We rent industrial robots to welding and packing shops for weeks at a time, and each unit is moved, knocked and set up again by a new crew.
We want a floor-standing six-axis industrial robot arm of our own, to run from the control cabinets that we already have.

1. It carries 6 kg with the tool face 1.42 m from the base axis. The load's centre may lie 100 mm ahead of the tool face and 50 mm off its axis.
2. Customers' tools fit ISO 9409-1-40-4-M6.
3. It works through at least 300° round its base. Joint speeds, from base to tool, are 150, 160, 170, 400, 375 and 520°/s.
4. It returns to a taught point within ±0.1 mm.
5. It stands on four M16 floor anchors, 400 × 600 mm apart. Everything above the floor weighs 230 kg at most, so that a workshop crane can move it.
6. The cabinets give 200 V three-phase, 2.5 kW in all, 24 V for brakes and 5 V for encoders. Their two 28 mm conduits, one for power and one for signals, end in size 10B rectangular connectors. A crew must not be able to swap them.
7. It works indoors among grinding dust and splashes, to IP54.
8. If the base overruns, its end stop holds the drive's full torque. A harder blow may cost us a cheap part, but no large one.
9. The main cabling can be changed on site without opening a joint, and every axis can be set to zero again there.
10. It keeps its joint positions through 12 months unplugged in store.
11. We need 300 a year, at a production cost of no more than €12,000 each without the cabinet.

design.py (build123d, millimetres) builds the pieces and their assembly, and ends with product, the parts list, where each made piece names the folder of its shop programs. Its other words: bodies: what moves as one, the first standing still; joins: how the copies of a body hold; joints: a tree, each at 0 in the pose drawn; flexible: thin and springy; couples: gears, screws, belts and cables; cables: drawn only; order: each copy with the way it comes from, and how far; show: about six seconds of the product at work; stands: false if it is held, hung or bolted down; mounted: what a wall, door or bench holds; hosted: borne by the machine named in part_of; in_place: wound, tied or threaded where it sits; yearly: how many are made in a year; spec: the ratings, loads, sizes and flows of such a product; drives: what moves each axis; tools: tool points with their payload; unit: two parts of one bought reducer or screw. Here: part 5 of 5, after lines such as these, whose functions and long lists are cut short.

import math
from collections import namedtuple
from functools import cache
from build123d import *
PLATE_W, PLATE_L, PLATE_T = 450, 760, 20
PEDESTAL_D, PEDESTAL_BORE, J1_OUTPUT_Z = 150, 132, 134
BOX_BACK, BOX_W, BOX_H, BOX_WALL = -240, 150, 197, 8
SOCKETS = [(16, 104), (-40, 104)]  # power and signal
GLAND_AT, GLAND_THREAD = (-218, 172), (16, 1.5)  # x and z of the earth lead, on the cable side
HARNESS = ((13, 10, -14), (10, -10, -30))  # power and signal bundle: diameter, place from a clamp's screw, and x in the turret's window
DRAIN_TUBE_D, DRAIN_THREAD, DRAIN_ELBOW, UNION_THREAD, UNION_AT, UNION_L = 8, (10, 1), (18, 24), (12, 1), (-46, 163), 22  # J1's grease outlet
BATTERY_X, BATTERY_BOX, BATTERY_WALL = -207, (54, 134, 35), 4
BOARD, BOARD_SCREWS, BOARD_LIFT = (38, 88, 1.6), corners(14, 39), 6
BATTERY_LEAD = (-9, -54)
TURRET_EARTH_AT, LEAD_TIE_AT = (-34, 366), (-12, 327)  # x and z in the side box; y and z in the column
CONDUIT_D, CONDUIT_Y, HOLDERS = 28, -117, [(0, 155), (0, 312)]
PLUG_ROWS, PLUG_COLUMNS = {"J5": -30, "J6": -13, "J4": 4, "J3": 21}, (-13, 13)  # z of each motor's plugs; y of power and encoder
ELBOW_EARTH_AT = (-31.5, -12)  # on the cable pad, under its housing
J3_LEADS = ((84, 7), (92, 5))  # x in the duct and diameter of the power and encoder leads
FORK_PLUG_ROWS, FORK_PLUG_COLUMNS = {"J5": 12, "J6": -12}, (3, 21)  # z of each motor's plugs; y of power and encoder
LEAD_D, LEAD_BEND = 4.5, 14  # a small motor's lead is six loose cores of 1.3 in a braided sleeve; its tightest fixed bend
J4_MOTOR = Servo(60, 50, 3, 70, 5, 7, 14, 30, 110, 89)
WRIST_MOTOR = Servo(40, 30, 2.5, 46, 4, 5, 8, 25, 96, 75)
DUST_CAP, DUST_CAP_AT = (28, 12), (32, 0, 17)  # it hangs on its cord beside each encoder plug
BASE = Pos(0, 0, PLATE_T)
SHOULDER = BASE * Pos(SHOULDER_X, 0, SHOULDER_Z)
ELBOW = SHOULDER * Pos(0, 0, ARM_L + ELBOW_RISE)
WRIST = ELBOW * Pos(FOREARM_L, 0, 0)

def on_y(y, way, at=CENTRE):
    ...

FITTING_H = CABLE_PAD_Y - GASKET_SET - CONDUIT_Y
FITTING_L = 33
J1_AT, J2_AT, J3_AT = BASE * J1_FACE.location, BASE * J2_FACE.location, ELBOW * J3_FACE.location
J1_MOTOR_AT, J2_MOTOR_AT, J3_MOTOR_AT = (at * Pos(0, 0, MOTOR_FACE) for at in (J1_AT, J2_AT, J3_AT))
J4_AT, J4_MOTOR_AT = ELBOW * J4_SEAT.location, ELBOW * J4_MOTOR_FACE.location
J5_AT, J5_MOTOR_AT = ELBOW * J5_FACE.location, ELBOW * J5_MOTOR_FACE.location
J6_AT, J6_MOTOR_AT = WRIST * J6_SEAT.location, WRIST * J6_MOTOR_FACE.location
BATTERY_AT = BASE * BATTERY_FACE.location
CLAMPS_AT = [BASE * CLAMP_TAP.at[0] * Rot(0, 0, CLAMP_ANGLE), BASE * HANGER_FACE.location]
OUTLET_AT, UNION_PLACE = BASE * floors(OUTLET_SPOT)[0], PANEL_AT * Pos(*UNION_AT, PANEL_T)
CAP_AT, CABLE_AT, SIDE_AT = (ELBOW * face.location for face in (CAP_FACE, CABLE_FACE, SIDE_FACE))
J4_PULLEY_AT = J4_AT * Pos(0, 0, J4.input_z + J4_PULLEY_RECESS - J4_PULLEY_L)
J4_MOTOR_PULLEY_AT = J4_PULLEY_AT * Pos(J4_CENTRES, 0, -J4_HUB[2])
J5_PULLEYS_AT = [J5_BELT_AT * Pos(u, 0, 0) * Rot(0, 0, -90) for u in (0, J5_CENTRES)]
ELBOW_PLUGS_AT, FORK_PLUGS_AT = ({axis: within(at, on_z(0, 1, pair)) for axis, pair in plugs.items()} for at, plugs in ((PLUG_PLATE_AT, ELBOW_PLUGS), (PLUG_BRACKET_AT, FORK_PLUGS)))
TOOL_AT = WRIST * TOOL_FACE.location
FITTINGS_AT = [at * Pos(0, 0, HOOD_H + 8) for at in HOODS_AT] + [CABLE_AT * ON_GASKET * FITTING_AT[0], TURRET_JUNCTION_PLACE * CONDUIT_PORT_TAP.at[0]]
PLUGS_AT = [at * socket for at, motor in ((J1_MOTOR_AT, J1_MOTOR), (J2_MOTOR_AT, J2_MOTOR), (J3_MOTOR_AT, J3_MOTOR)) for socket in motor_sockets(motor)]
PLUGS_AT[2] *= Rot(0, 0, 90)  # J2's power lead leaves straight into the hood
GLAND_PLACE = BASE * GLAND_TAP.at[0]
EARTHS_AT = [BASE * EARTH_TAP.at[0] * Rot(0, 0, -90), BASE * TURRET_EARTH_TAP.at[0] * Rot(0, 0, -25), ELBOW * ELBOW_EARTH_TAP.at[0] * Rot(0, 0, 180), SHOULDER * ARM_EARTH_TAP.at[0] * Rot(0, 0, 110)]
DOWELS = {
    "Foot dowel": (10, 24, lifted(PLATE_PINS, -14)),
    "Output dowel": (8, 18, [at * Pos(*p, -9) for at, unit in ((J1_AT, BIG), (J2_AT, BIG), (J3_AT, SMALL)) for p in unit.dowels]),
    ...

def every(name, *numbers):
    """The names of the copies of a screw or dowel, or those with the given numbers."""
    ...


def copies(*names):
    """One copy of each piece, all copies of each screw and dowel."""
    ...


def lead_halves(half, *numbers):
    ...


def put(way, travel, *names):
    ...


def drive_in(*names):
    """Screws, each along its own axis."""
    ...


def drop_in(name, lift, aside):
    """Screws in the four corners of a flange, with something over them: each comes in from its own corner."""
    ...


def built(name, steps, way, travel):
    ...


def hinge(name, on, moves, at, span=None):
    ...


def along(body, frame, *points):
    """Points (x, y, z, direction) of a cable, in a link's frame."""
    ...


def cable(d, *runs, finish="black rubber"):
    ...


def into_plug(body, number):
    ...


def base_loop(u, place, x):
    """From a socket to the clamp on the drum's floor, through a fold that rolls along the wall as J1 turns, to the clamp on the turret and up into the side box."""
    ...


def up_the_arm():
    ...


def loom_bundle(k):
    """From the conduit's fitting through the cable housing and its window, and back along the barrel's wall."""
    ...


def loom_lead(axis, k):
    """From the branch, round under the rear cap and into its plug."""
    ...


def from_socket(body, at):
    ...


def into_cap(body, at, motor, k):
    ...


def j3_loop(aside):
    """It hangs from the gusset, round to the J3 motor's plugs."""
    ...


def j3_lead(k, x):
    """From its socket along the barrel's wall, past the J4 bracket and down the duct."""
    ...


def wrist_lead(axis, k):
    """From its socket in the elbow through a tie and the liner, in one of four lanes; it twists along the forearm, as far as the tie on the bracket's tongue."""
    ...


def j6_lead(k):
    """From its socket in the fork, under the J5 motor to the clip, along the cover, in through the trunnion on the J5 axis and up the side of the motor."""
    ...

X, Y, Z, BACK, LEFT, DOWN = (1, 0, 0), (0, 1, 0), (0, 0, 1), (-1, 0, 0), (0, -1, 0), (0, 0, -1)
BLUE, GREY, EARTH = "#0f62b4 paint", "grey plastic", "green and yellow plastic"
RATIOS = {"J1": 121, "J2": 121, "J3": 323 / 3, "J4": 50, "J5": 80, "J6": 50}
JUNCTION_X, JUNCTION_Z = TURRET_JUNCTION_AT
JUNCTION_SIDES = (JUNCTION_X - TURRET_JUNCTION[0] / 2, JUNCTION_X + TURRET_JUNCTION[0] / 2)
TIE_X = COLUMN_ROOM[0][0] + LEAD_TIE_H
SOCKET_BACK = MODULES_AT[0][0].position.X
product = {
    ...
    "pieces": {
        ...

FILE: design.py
        **{name: {"bought": f"ISO2338 {d}x{length}"} for name, (d, length, _) in DOWELS.items()},
    },
    "bodies": {
        "base": copies("Floor plate", "Base"),
        "turret": copies("Turret", "J1 reducer case", "J1 motor", "J2 reducer case", "J2 motor", "Stop dog", "J2 buffer", "Turret junction", "Turret cover", "J1 case screw", "Dog screw", "J1 motor screw", "J2 motor screw",
                         "J2 case screw", "Turret junction screw", "Turret cover screw", "Conduit fitting-4", "Lead tie", "Earth tag-2", "Earth screw-2", "Dog dowel", "Harness grommet", "Harness clamp-3", "Clamp hanger", "Hanger screw", "Top clamp screw")
                  + [c for name in ("Motor plug", "Encoder plug", "Dust cap", "Motor O-ring", "Big case O-ring", "Grease nipple") for c in every(name, 1, 2)],
        "upper arm": copies("Upper arm", "Arm cover", "J2 reducer output", "J3 reducer output", "J2 output screw", "J3 output screw", "Holder screw", "Arm cover screw", "Earth tag-4", "Earth screw-4")
                     + every("Conduit holder", 1, 2) + [c for name in ("Output dowel", "Output O-ring", "Drain plug") for c in every(name, 2, 3)],
        "elbow": copies("Elbow", "J3 reducer case", "J3 motor", "Seal plate", "J3 lip seal", "Small case O-ring", "Motor O-ring-3", "Motor plug-3", "Encoder plug-3", "Dust cap-3", "Grease nipple-3", "Rear cap", "Side gasket",
                        "Side cover", "Duct seal", "Earth tag-3", "Earth screw-3", "Plug plate", "Cable housing", "Conduit fitting-3", "Roll ring", "J4 reducer housing", "J4 belt", "J4 motor", "J4 bracket", "Cable liner", "J3 motor screw", "J3 case screw",
                        "Seal plate screw", "Roll ring screw", "Roll ring plug", "J4 case screw", "J4 motor screw", "Bracket screw", "Liner screw", "Plug plate screw", "Rear cap screw", "Side cover screw", "Cable housing screw",
                        "Seal plate O-ring", "Cap gasket", "Housing gasket", "Roll ring dowel", "J4 bearing outer ring", "J4 bearing screw", "Nut bar-1", "Nut bar-2", "Lead tie-2") + lead_halves("socket", 1, 2, 3, 4) + lead_halves("plug", 1, 2, 3, 4),
        "forearm": copies("J4 reducer output", "Transition flange", "Forearm tube", "Wrist fork", "J5 reducer housing", "J5 motor", "J5 motor plate", "J5 belt", "Trunnion", "Bearing inner ring", "J4 output screw",
                          "Tube screw", "Fork screw", "J5 case screw", "J5 motor screw", "J5 plate screw", "Trunnion screw", "Wrist cover screw", "J4 bearing inner ring", "Transition screw", "J4 dowel", "Tube dowel",
                          "J4 shim", "Plug bracket", "Plug bracket screw", "Bracket tie", "Lead clip", "Lead clip screw") + lead_halves("socket", 5, 6) + lead_halves("plug", 5, 6) + every("Wrist gasket", 1, 2) + every("Wrist cover", 1, 2),
        "wrist": copies("Wrist body", "J5 reducer output", "Bearing outer ring", "J6 mount", "J6 motor", "J6 reducer housing", "Mount dowel", "J5 output screw", "J6 motor screw", "J6 case screw", "Mount screw",
                        "J5 dowel", "Output washer", "Motor tie"),
        "flange": copies("Tool flange", "J6 reducer output", "J6 dowel", "Tool flange screw"),
        **{f"J{k} rotor": copies(f"J{k} rotor", f"J{k} input gear", f"Draw screw-{k}") for k in (1, 2, 3)},
        "J4 input": copies("J4 reducer input", "J4 pulley", "J4 pulley screw"),
        "J4 rotor": copies("J4 rotor", "J4 motor pulley", "J4 set screw"),
        "J5 input": copies("J5 reducer input", "J5 pulley-2", "J5 set screw-2"),
        "J5 rotor": copies("J5 rotor", "J5 pulley-1", "J5 set screw-1"),
        "J6 rotor": copies("J6 rotor", "J6 wave generator", "J6 shaft screw"),
    },
    "joins": [*[[copy, "Base-1", "glue"] for copy in copies("Floor liner", "Wall liner")], *[[copy, "Turret-1", "glue"] for copy in copies("J2 buffer", "Lead tie", "Harness grommet")],
              *[[copy, "Plug plate-1", "snap"] for copy in lead_halves("socket", 1, 2, 3, 4)], *[[copy, "Plug bracket-1", "snap"] for copy in lead_halves("socket", 5, 6)],
              *[[*pair, "snap"] for pair in zip(lead_halves("plug", *range(1, 7)), lead_halves("socket", *range(1, 7)))], ["Motor tie-1", "J6 motor-1", "tie"], ["Bracket tie-1", "Plug bracket-1", "tie"],
              ["Duct seal-1", "Elbow-1", "glue"], ["Lead tie-2", "Elbow-1", "glue"], *[[copy, "Base-1", "press"] for copy in copies("Lead grommet", "J1 V-ring", "Drain filter")],
              ["J3 lip seal-1", "Seal plate-1", "press"], ["Bearing inner ring-1", "Trunnion-1", "press"],
              *[[pin, host, "press"] for pin, host in zip(every("Output dowel"), copies("J1 reducer output", "J2 reducer output", "J3 reducer output"))],
              *[[pin, f"{host}-1", "press"] for pins, host in (("Foot dowel", "Floor plate"), ("Dog dowel", "Turret"), ("Roll ring dowel", "Elbow"), ("J4 dowel", "J4 reducer output"), ("Tube dowel", "Forearm tube"),
                                                               ("J5 dowel", "J5 reducer output"), ("Mount dowel", "J6 mount"), ("J6 dowel", "J6 reducer output")) for pin in every(pins)]],
    "joints": [
        hinge("J1", "base", "turret", J1_AT, [-170, 170]),
        hinge("J2", "turret", "upper arm", J2_AT, [-95, 155]),  # soft limits and the brake stop it; the pad and the lug, 6 beyond either end, catch the arm at low speed only
        hinge("J3", "upper arm", "elbow", J3_AT, [-110, 80]),  # at 113 up the cable housing would meet the upper arm, and at 83 down the wrist the shoulder
        hinge("J4", "elbow", "forearm", J4_AT, [-190, 190]),
        hinge("J5", "forearm", "wrist", WRIST * on_y(0, 1)[0], [-220, 40]),  # 130 each way from straight ahead; it is drawn 90 down
        hinge("J6", "wrist", "flange", TOOL_AT, [-360, 360]),
        hinge("J1 rotor", "turret", "J1 rotor", J1_MOTOR_AT),
        hinge("J2 rotor", "turret", "J2 rotor", J2_MOTOR_AT),
        hinge("J3 rotor", "elbow", "J3 rotor", J3_MOTOR_AT),
        hinge("J4 input", "elbow", "J4 input", J4_PULLEY_AT),
        hinge("J4 rotor", "elbow", "J4 rotor", J4_MOTOR_PULLEY_AT),
        hinge("J5 input", "forearm", "J5 input", J5_PULLEYS_AT[1]),
        hinge("J5 rotor", "forearm", "J5 rotor", J5_PULLEYS_AT[0]),
        hinge("J6 rotor", "wrist", "J6 rotor", J6_AT),
    ],
    "couples": [
        *[{"follows": f"{axis} rotor", "drive": axis, "ratio": way * RATIOS[axis], "between": copies(f"{axis} input gear", f"{axis} reducer output"), "unit": True} for axis, way in (("J1", -1), ("J2", 1), ("J3", -1))],
        *[{"follows": f"{axis} input", "drive": axis, "ratio": -RATIOS[axis], "between": copies(f"{axis} reducer input", f"{axis} reducer output"), "unit": True} for axis in ("J4", "J5")],
        {"follows": "J4 rotor", "drive": "J4 input", "between": ["J4 motor pulley-1", "J4 pulley-1"], "belt": "J4 belt-1"},
        {"follows": "J5 rotor", "drive": "J5 input", "between": ["J5 pulley-1", "J5 pulley-2"], "belt": "J5 belt-1"},
        {"follows": "J6 rotor", "drive": "J6", "ratio": -RATIOS["J6"], "between": ["J6 wave generator-1", "J6 reducer output-1"], "unit": True},
    ],
    # Each rating is the reducer's, which is less than motor torque x ratio x efficiency; on J3 the motor sets it.
    "drives": [{"joint": axis, "by": copies(f"{axis} motor", f"{axis} rotor"), "rated": rated, "peak": peak, "speed": speed, "brake": True}
               for axis, rated, peak, speed in (("J1", 412, 1029, 150), ("J2", 412, 1029, 160), ("J3", 200, 600, 170), ("J4", 25, 56, 400), ("J5", 16, 37, 375), ("J6", 7, 23, 520))],
    "tools": [{"on": "Tool flange-1", "at": list(TOOL_AT.position), "payload_kg": 6}],
    # Rails, all from the cabinet: 200 V three-phase from one servo drive for each motor, 24 V for the six brakes (3 A, one relay output for J1 to J3 and one for J4 to J6)
    # and 5 V for the six encoders (1 A, one serial input each). The battery board holds 3.6 V on the encoders.
    # J1 and J2: 7 A, 21 A peak, 2.5 mm2; 40 A poles in the socket, 28 A in the plugs. J3: 4 A, 12 A peak, 1 mm2; the same poles, and 13 A on the elbow's plug plate.
    # J4: 1.6 A, 4.8 A peak; J5 and J6: 1.1 A, 3.3 A peak; 0.3 mm2 cores insulated for 600 V, 10 A poles in the socket and 13 A plugs.
    # Power and encoder circuits share no plug and no lead, and no power plug fits an encoder's socket.
    # The fuses of all rails, the stop buttons and the door switches are in the cabinet; the stop circuit cuts the drives and drops the brakes.
    # Power socket -> power harness -> turret junction -> J1 and J2 power leads, and the conduit -> plug plate -> J3 and J4 power leads, and the forearm's leads -> plug bracket -> J5 and J6 power leads
    # (three phases, earth and the brake's pair in each).
    # Signal socket -> signal harness -> the same way -> the six encoder leads; the battery lead joins at the signal socket.
    # From the sockets' modules to the J1 and J2 motor plugs and the plug plate the loom is one piece of loose high-flex cores in sleeves, made and tested on the bench. To change it, take off the panel
    # and unclip the modules, turn J1 to -112.5, open both harness clamps through the window, and draw it up through the turret's window and out of the side box; no joint is opened.
    # Base, turret, upper arm and elbow have earth screws of their own, on tails of the power harness's earth core; fork and wrist are earthed by the earth cores of the motors that are screwed to them.
    # The side box is open to the weather at the conduit's notch: all that is in it is IP67, it has a weep hole, and the grommet shuts it off from the base.
    "cables": [
        *[cable(CONDUIT_D, along("base", at, (0, 0, 12, Z), (0, 0, FITTING_L + 10, Z), (-way * 10, -55, 200, (0, -0.55, 1)), (-way * 6, -PLATE_T - SOCKETS[0][1] + CONDUIT_D / 2 + 1, 460, Z))) for at, way in zip(FITTINGS_AT, (1, -1))],
        cable(10, along("base", GLAND_PLACE, (0, 0, 4, Z), (0, 0, 22, Z), (-12, -45, 100, (-0.3, -1, 1)), (-50, -GLAND_AT[1] + 5, 215, (-0.3, -0.5, 1)), (-90, -GLAND_AT[1] - PLATE_T + 7, 330, (-0.3, 0, 1)))),  # earth lead
        cable(4, along("base", GLAND_PLACE, (0, 0, 4, DOWN), (0, 0, -10, DOWN)), along("base", BASE, (-204, -46, 150, (0.2, 0, -1)), (-200, -48, 60, DOWN), (-180, -10, 34, (1, 1, -0.1))), along("base", EARTHS_AT[0], (0, -16, 3, (0, 1, -0.25))), finish=EARTH),
        cable(4, along("base", BASE, (SOCKET_BACK, -SOCKETS[0][0], SOCKETS[0][1] - 24, X), (-190, 4, 54, (1, 0.8, -0.8))), along("base", EARTHS_AT[0], (0, -16, 3, (0, 1, -0.25))), finish=EARTH),
        cable(4, along("turret", BASE, (JUNCTION_SIDES[0], -84, JUNCTION_Z + 14, BACK), (-49, -82, 325, Z)), along("turret", EARTHS_AT[1], (0, -16, 3, Y)), finish=EARTH),
        cable(3, along("upper arm", EARTHS_AT[3], (0, -16, 3, LEFT)), along("upper arm", SHOULDER, (-6, CONDUIT_Y + 4, 110, (0.2, -0.1, 1))), up_the_arm(),
              along("elbow", CABLE_AT, (0, -24, FITTING_H, Y), (-16, 12, 36, (-1, 0.3, -0.6)), (ELBOW_EARTH_AT[0], 16, 15, (-0.2, 0, -1))), along("elbow", EARTHS_AT[2], (0, -16, 3, Y)), finish=EARTH),  # it joins the loom's earth core at a sealed branch of the conduit
        *[cable(d, base_loop(u, place, x)) for (d, place, x), (u, _) in zip(HARNESS, SOCKETS)],  # power and signal harness
        cable(DRAIN_TUBE_D, along("base", OUTLET_AT, (8, 0, DRAIN_ELBOW[0], X), (PEDESTAL_D / 2 + 30, 0, DRAIN_ELBOW[0], X)), along("base", UNION_PLACE, (0, 0, -UNION_L - 5, Z), (0, 0, -6, Z)), finish="white plastic"),  # J1's grease outlet
        cable(3, along("base", BATTERY_AT, (-4, -36, BOARD_LIFT + BOARD[2], Z), (-6, -45, 22, LEFT), (*BATTERY_LEAD, 8, DOWN), (*BATTERY_LEAD, -9, DOWN), (-9, -30, -26, (0, 1, -0.4)), (-8, 14, -56, (0, 1, -1)),
                       (SOCKET_BACK - BATTERY_X, -SOCKETS[1][0] - 8, SOCKETS[1][1] + 20 - BOX_H, BACK))),
        cable(9, along("turret", BASE, (JUNCTION_SIDES[0], -108, JUNCTION_Z - 10, BACK), (-70, -75, 286, Y), (-84, -30, 272, (-0.3, 1, 0)), (-100, 30, 268, (-0.3, 1, 0)), (-116, 74, 296, Z)), into_plug("turret", 1)),
        cable(6, along("turret", BASE, (JUNCTION_SIDES[0], -100, JUNCTION_Z + 4, BACK), (-62, -75, 301, Y), (-72, -20, 296, Y), (-80, 50, 305, (0, 1, 0.5)), (-92, 74, 370, Z)), into_plug("turret", 2), finish=GREY),
        cable(9, along("turret", BASE, (JUNCTION_SIDES[1], -90, JUNCTION_Z - 12, X), (55, -93, 288, X), (86, -60, 300, (0, 1, 0.5)), (TIE_X, LEAD_TIE_AT[0], LEAD_TIE_AT[1] - 3.5, Y), (104, 26, 342, (0.9, 1, 0.8))), into_plug("turret", 3)),
        cable(6, along("turret", BASE, (JUNCTION_SIDES[1], -88, JUNCTION_Z + 12, X), (55, -90, 311, X), (82, -60, 318, (0, 1, 0.3)), (TIE_X, LEAD_TIE_AT[0], LEAD_TIE_AT[1] + 5, Y), (112, 30, 370, (0.9, 1, 1)), (172, 100, 422, (0.3, 1, 0.2)), (208, 160, 416, (0.2, 1, -0.3))), into_plug("turret", 4), finish=GREY),
        *[cable(1.5, along(body, at, (14, -12, 0, (0, -1, 0.5)), (21, -30, 9, (0.4, 0, 1)), (26, -DUST_CAP[0] / 2, DUST_CAP_AT[2], Y))) for body, at in zip(("turret", "turret", "elbow"), PLUGS_AT[1::2])],  # the dust caps' cords
        cable(CONDUIT_D,  # the conduit across J2 and J3 is high-flex polyurethane, for bends of 45 radius; its loop stands outside the upper arm's sweep
              along("turret", FITTINGS_AT[3], (0, 0, 12, Z), (0, 0, FITTING_L + 2, Z)), along("turret", BASE, (80, -120, 347, (1, -0.25, 1)), (167, -160, 412, (0.8, -0.2, 1))),
              along("upper arm", SHOULDER, (42, -158, -21, (-0.3, 0.15, 1)), (8, -143, 32, (-0.65, 0.6, 1)), (-3, -125, 72, (0, 0.3, 1))), up_the_arm()),
        *[cable(7, loom_bundle(k)) for k in (0, 1)],
        *[cable(LEAD_D, loom_lead(axis, k)) for axis in PLUG_ROWS for k in (0, 1)],
        *[cable(d, j3_lead(k, x), finish=finish) for k, ((x, d), finish) in enumerate(zip(J3_LEADS, ("black rubber", GREY)))],
        cable(14, j3_loop(0)),  # the spiral wrap round both
        *[cable(LEAD_D, from_socket("elbow", ELBOW_PLUGS_AT["J4"][k]), along("elbow", ELBOW, *bend), into_cap("elbow", J4_MOTOR_AT, J4_MOTOR, k)) for k, bend in enumerate(([(-37, 2.5, 0, (0, 1, -0.25))], []))],
        *[cable(LEAD_D, wrist_lead(axis, k)) for axis in FORK_PLUG_ROWS for k in (0, 1)],
        *[cable(LEAD_D, from_socket("forearm", FORK_PLUGS_AT["J5"][k]), into_cap("forearm", J5_MOTOR_AT, WRIST_MOTOR, k)) for k in (0, 1)],
        *[cable(LEAD_D, j6_lead(k)) for k in (0, 1)],
    ],
    "order": [
        *built("base and turret", [  # on trestles
            put(Z, 30, "Floor plate"), put(Z, 30, "Foot dowel"), *built("base", [put(Z, 30, "Base"), put(DOWN, 130, "Outlet elbow")], Z, 30), *drive_in("Foot bolt"),
            put(Z, 230, "Drain filter"), put(Z, 220, "Floor liner"), put(Z, 220, "Wall liner"),
            put(Z, 220, "Harness clamp-1"), put(Z, 220, "Harness clamp-2"), put(Z, 220, "Earth tag-1"), *drive_in("Clamp screw", ("Earth screw", 1)), put(Z, 20, "J1 V-ring"),
            *built("turret", [
                put(Z, 30, "Turret"), put(Z, 60, "Grease nipple-1"),
                *built("J1 reducer", [put(Z, 30, "J1 reducer case", "J1 reducer output"), put(Z, 30, "Big case O-ring-1"), put(DOWN, 20, "Output dowel-1", "Output O-ring-1")], DOWN, 100),
                *drive_in("J1 case screw"), *(put(Plane(CLAMPS_AT[1]).z_dir, 60, name) for name in ("Clamp hanger", "Hanger screw", "Harness clamp-3", "Top clamp screw")),
                put(X, 30, "Dog dowel"), put(X, 30, "Stop dog"), *drive_in("Dog screw")], Z, 130),
            *drive_in("J1 output screw")], Z, 60),  # the two harness clamps are tightened later, through the panel's window, when the loom has been drawn in
        put(Z, 50, *every("Floor anchor", 1, 2, 3, 4)),
        {"group": "J1 motor", "steps": [put(Z, 30, "J1 motor", "J1 rotor"), put(DOWN, 60, "Motor O-ring-1"), put(DOWN, 60, "J1 input gear"), *drive_in(("Draw screw", 1))]},
        {"put": ["@J1 motor"], "path": [[0, 0, 62], [-8, 0, 10], [-28, 0, 0], [0, 0, 300]]},  # it passes behind the shoulder, and so do its screws; a ball-end driver leans 3 degrees to reach the front two
        {"put": every("J1 motor screw"), "path": [[0, 0, 170], [-60, 0, 0], [0, 0, 200]]},
        {"put": ["Lead tie-1"], "path": [[45, 0, 45], [0, 200, 0]]},
        *built("J2 reducer", [put(Y, 30, "J2 reducer case", "J2 reducer output"), put(Y, 30, "Big case O-ring-2"), put(LEFT, 20, "Output dowel-2", "Output O-ring-2")], LEFT, 100), *drive_in("J2 case screw"),
        *built("J2 motor", [put(Y, 30, "J2 motor", "J2 rotor"), put(LEFT, 60, "Motor O-ring-2"), put(LEFT, 60, "J2 input gear"), *drive_in(("Draw screw", 2))], Y, 220), *drive_in("J2 motor screw"),
        put(X, 20, "Grease nipple-2"), put(Z, 20, "J2 buffer"),
        put(BACK, 20, "Motor plug-1", "Encoder plug-1"), {"put": ["Motor plug-2"], "path": [[0, 0, -12], [0, 120, 0]]}, put(DOWN, 20, "Encoder plug-2"), put(Z, 40, "Dust cap-1"), put(X, 30, "Dust cap-2"),
        {"put": ["Harness grommet-1"], "path": [[0, 0, 20], [0, -70, 0]]}, put(LEFT, 80, "Earth tag-2"), *drive_in(("Earth screw", 2)),
        *built("turret junction", [put(Y, 30, "Turret junction"), put(Plane(FITTINGS_AT[3]).z_dir, 20, "Conduit fitting-4")], LEFT, 80), *drive_in("Turret junction screw"),
        put(LEFT, 90, "Upper arm"), *drive_in("J2 output screw"), put(LEFT, 50, "Conduit holder-1", "Conduit holder-2"), *drive_in("Holder screw"),
        put(LEFT, 50, "Earth tag-4"), *drive_in(("Earth screw", 4), ("Drain plug", 2, 3)),
        *built("elbow", [
            put(Z, 30, "Elbow"), {"put": ["Duct seal-1"], "path": [[0, 0, 50], [0, 100, 0]]},
            *built("J3 reducer", [put(Y, 30, "J3 reducer case", "J3 reducer output"), put(Y, 30, "Small case O-ring"), put(LEFT, 20, "Output dowel-3", "Output O-ring-3")], LEFT, 90), *drive_in("J3 case screw"),
            *built("seal plate", [put(Y, 30, "Seal plate"), put(Y, 20, "J3 lip seal", "Seal plate O-ring")], LEFT, 50), *drive_in("Seal plate screw"),
            *built("J3 motor", [put(Y, 30, "J3 motor", "J3 rotor"), put(LEFT, 60, "Motor O-ring-3"), put(LEFT, 60, "J3 input gear"), *drive_in(("Draw screw", 3))], Y, 130), *drive_in("J3 motor screw"),
            put(DOWN, 20, "Motor plug-3", "Encoder plug-3"), put(X, 30, "Dust cap-3"), put(BACK, 20, "Grease nipple-3"),
            put(X, 20, "Roll ring dowel"), put(X, 30, "Roll ring"), *drive_in("Roll ring screw", "Roll ring plug"),
            *built("J4 reducer", [put(X, 30, "J4 reducer housing", "J4 reducer output", "J4 reducer input"), put(X, 20, "J4 dowel"), put(BACK, 20, "J4 pulley"), *drive_in("J4 pulley screw")], X, 90), *drive_in("J4 case screw"),
            {"group": "J4 motor", "steps": [put(X, 30, "J4 bracket"), put(BACK, 50, "J4 motor", "J4 rotor"), put(X, 50, "Nut bar-1", "Nut bar-2"), *drive_in("J4 motor screw"), put(X, 40, "J4 motor pulley"), *drive_in("J4 set screw")]},
            {"put": ["@J4 motor"], "path": [[-15, 0, 0], [0, 130, 0]]},
            {"put": ["J4 belt-1"], "in_place": "wound"},  # it is endless: it comes in on the motor's pulley, and is slipped over the other while the motor is slid in
            *drive_in("Bracket screw"), {"put": ["Cable liner-1"], "path": [[-80, 0, 0], [0, -8, 0], [-160, 0, 0]]}, *drive_in("Liner screw"),
            put(X, 30, "J4 bearing outer ring", "J4 bearing inner ring"), *drive_in("J4 bearing screw"),
            # The depth from the bearing's inner ring to the reducer's output is gauged, the step of this flange is taken off it, and the shim is ground to what is left.
            put(X, 30, "J4 shim"), put(X, 30, "Transition flange"), *drive_in("Transition screw", "J4 output screw"),
            {"put": ["Lead tie-2"], "path": [[0, 0, 4], [0, -14, 0], [-150, 0, 0]]},
            *built("plug plate", [put(X, 30, "Plug plate"), put(X, 20, *lead_halves("socket", 1, 2, 3, 4))], BACK, 40), *drive_in("Plug plate screw"), put(BACK, 20, *lead_halves("plug", 1, 2, 3, 4)),
            put(LEFT, 30, "Earth tag-3"), *drive_in(("Earth screw", 3))], Y, 140),
        *drive_in("J3 output screw"),
        *built("forearm", [
            put(Z, 30, "Wrist fork"), put(X, 90, "Wrist body"),
            *built("J5 reducer", [put(Y, 30, "J5 reducer housing", "J5 reducer output", "J5 reducer input"), put(LEFT, 20, "J5 dowel")], Y, 40), *drive_in("J5 case screw"),
            put(LEFT, 80, "Output washer"), *drive_in("J5 output screw"),
            *built("trunnion", [put(Y, 30, "Trunnion"), put(Y, 20, "Bearing inner ring", "Bearing outer ring")], LEFT, 40), *drive_in("Trunnion screw"),
            *built("J6 drive", [
                put(Z, 30, "J6 mount"), put(Z, 20, "Mount dowel"), put(Z, 40, "J6 motor", "J6 rotor"), *drive_in("J6 motor screw"), {"put": ["Motor tie-1"], "in_place": "tied"},
                put(DOWN, 30, "J6 wave generator"), *drive_in("J6 shaft screw"),
                put(DOWN, 30, "J6 reducer housing", "J6 reducer output"), *drive_in("J6 case screw")], DOWN, 110),
            *drive_in("Mount screw"), put(DOWN, 20, "J6 dowel"), put(DOWN, 20, "Tool flange"), *drive_in("Tool flange screw"),
            *built("J5 motor", [put(Y, 30, "J5 motor plate"), put(LEFT, 40, "J5 motor", "J5 rotor"), *drive_in("J5 motor screw")], Y, 120), *drive_in("J5 plate screw"),
            put(LEFT, 50, "Lead clip"), *drive_in("Lead clip screw"), put(Y, 90, "Plug bracket"), *drive_in("Plug bracket screw"), {"put": ["Bracket tie-1"], "in_place": "tied"},
            {"put": lead_halves("socket", 5, 6), "path": [[20, 0, 0], [0, -90, 0]]}, {"put": lead_halves("plug", 5, 6), "path": [[-16, 0, 0], [0, 70, 0]]},
            put(Y, 20, "J5 pulley-1", "J5 pulley-2"), *drive_in("J5 set screw"), {"put": ["J5 belt-1"], "in_place": "wound"},  # it is endless, and is slipped over the pulleys while the plate is loose
            *built("tube", [put(X, 30, "Forearm tube"), put(BACK, 20, "Tube dowel-1"), put(X, 20, "Tube dowel-2")], BACK, 30),
            *drop_in("Fork screw", 47, 60)], X, 30),  # the driver passes through the empty holes of the other flange
        *drop_in("Tube screw", 32, 60),  # a ball-end driver leans 5 degrees to pass the other flange
        put(Y, 30, "Wrist gasket-1"), put(LEFT, 30, "Wrist gasket-2"), put(Y, 30, "Wrist cover-1"), put(LEFT, 30, "Wrist cover-2"), *drive_in("Wrist cover screw"),
        put(BACK, 20, "Cap gasket"), put(BACK, 30, "Rear cap"), *drive_in("Rear cap screw"), put(Y, 30, "Side gasket"), put(Y, 30, "Side cover"), *drive_in("Side cover screw"),
        put(LEFT, 30, "Housing gasket"), *built("cable housing", [put(Y, 30, "Cable housing"), put(DOWN, 20, "Conduit fitting-3")], LEFT, 60), *drive_in("Cable housing screw"),
        put(LEFT, 30, "Arm cover", "Turret cover"), *drive_in("Arm cover screw", "Turret cover screw"),
        put(BACK, 20, "Panel gasket"),
        *built("panel", [put(X, 30, "Connector panel"), put(BACK, 20, *every("Socket gasket", 1, 2)),
                         *(put(BACK, 30, f"{which} socket", f"{which} hood", *every(f"{which} latch", 1, 2)) for which in ("Connector", "Signal")),
                         put(Z, 15, *every("Socket nut", 1, 2, 5, 6)), put(DOWN, 15, *every("Socket nut", 3, 4, 7, 8)), *drive_in("Socket screw"),
                         *(put(X, 30, f"Power module-{k}", f"Signal module-{k}") for k in (1, 2, 3)), put(BACK, 30, "Outlet union"), put(X, 30, "Union nut"), *drive_in(("Drain plug", 1)), put(BACK, 20, "Conduit fitting-1", "Conduit fitting-2")], BACK, 30), *drive_in("Panel screw"),
        put(Plane(GLAND_PLACE).z_dir, 20, "Earth gland"), put(Z, 20, "Lead grommet"), put(Z, 20, *every("Standoff", 1, 2, 3, 4)), put(Z, 20, "Battery board"), *drive_in("Board screw"), put(Z, 40, "Battery gasket"), put(Z, 40, "Battery cover"),
        put(Z, 10, *every("Sealing washer", 1, 2)), *drive_in("Battery cover screw"),
    ],
    "show": [
        {"move": {"J1": -60, "J2": 38, "J3": 12, "J5": -50}, "seconds": 1.3},
        {"move": {"J2": 10, "J3": -5, "J5": -5, "J6": 90}, "seconds": 0.7},
        {"move": {"J1": 115, "J2": -15, "J3": -25, "J4": 100, "J5": -140, "J6": -180}, "seconds": 1.7},
        {"move": {"J1": 70, "J2": 45, "J3": 0, "J4": 0, "J5": -45, "J6": 180}, "seconds": 1.2},
        {"move": {"J1": 0, "J2": 0, "J3": 0, "J4": 0, "J5": 0, "J6": 0}, "seconds": 1.3},
    ],
    "stands": False,
    "mounted": ["Floor plate-1", *every("Floor anchor", 1, 2, 3, 4)],
    "spec": {
        "grams": 150000 + 52000,
        "volts": 200, "watts": 2500, "ip": 54,
        "loads": [{"on": "Tool flange-1", "newtons": 60}],
        "mates": [["Tool flange-1", "PCD 40"]],
    },
}
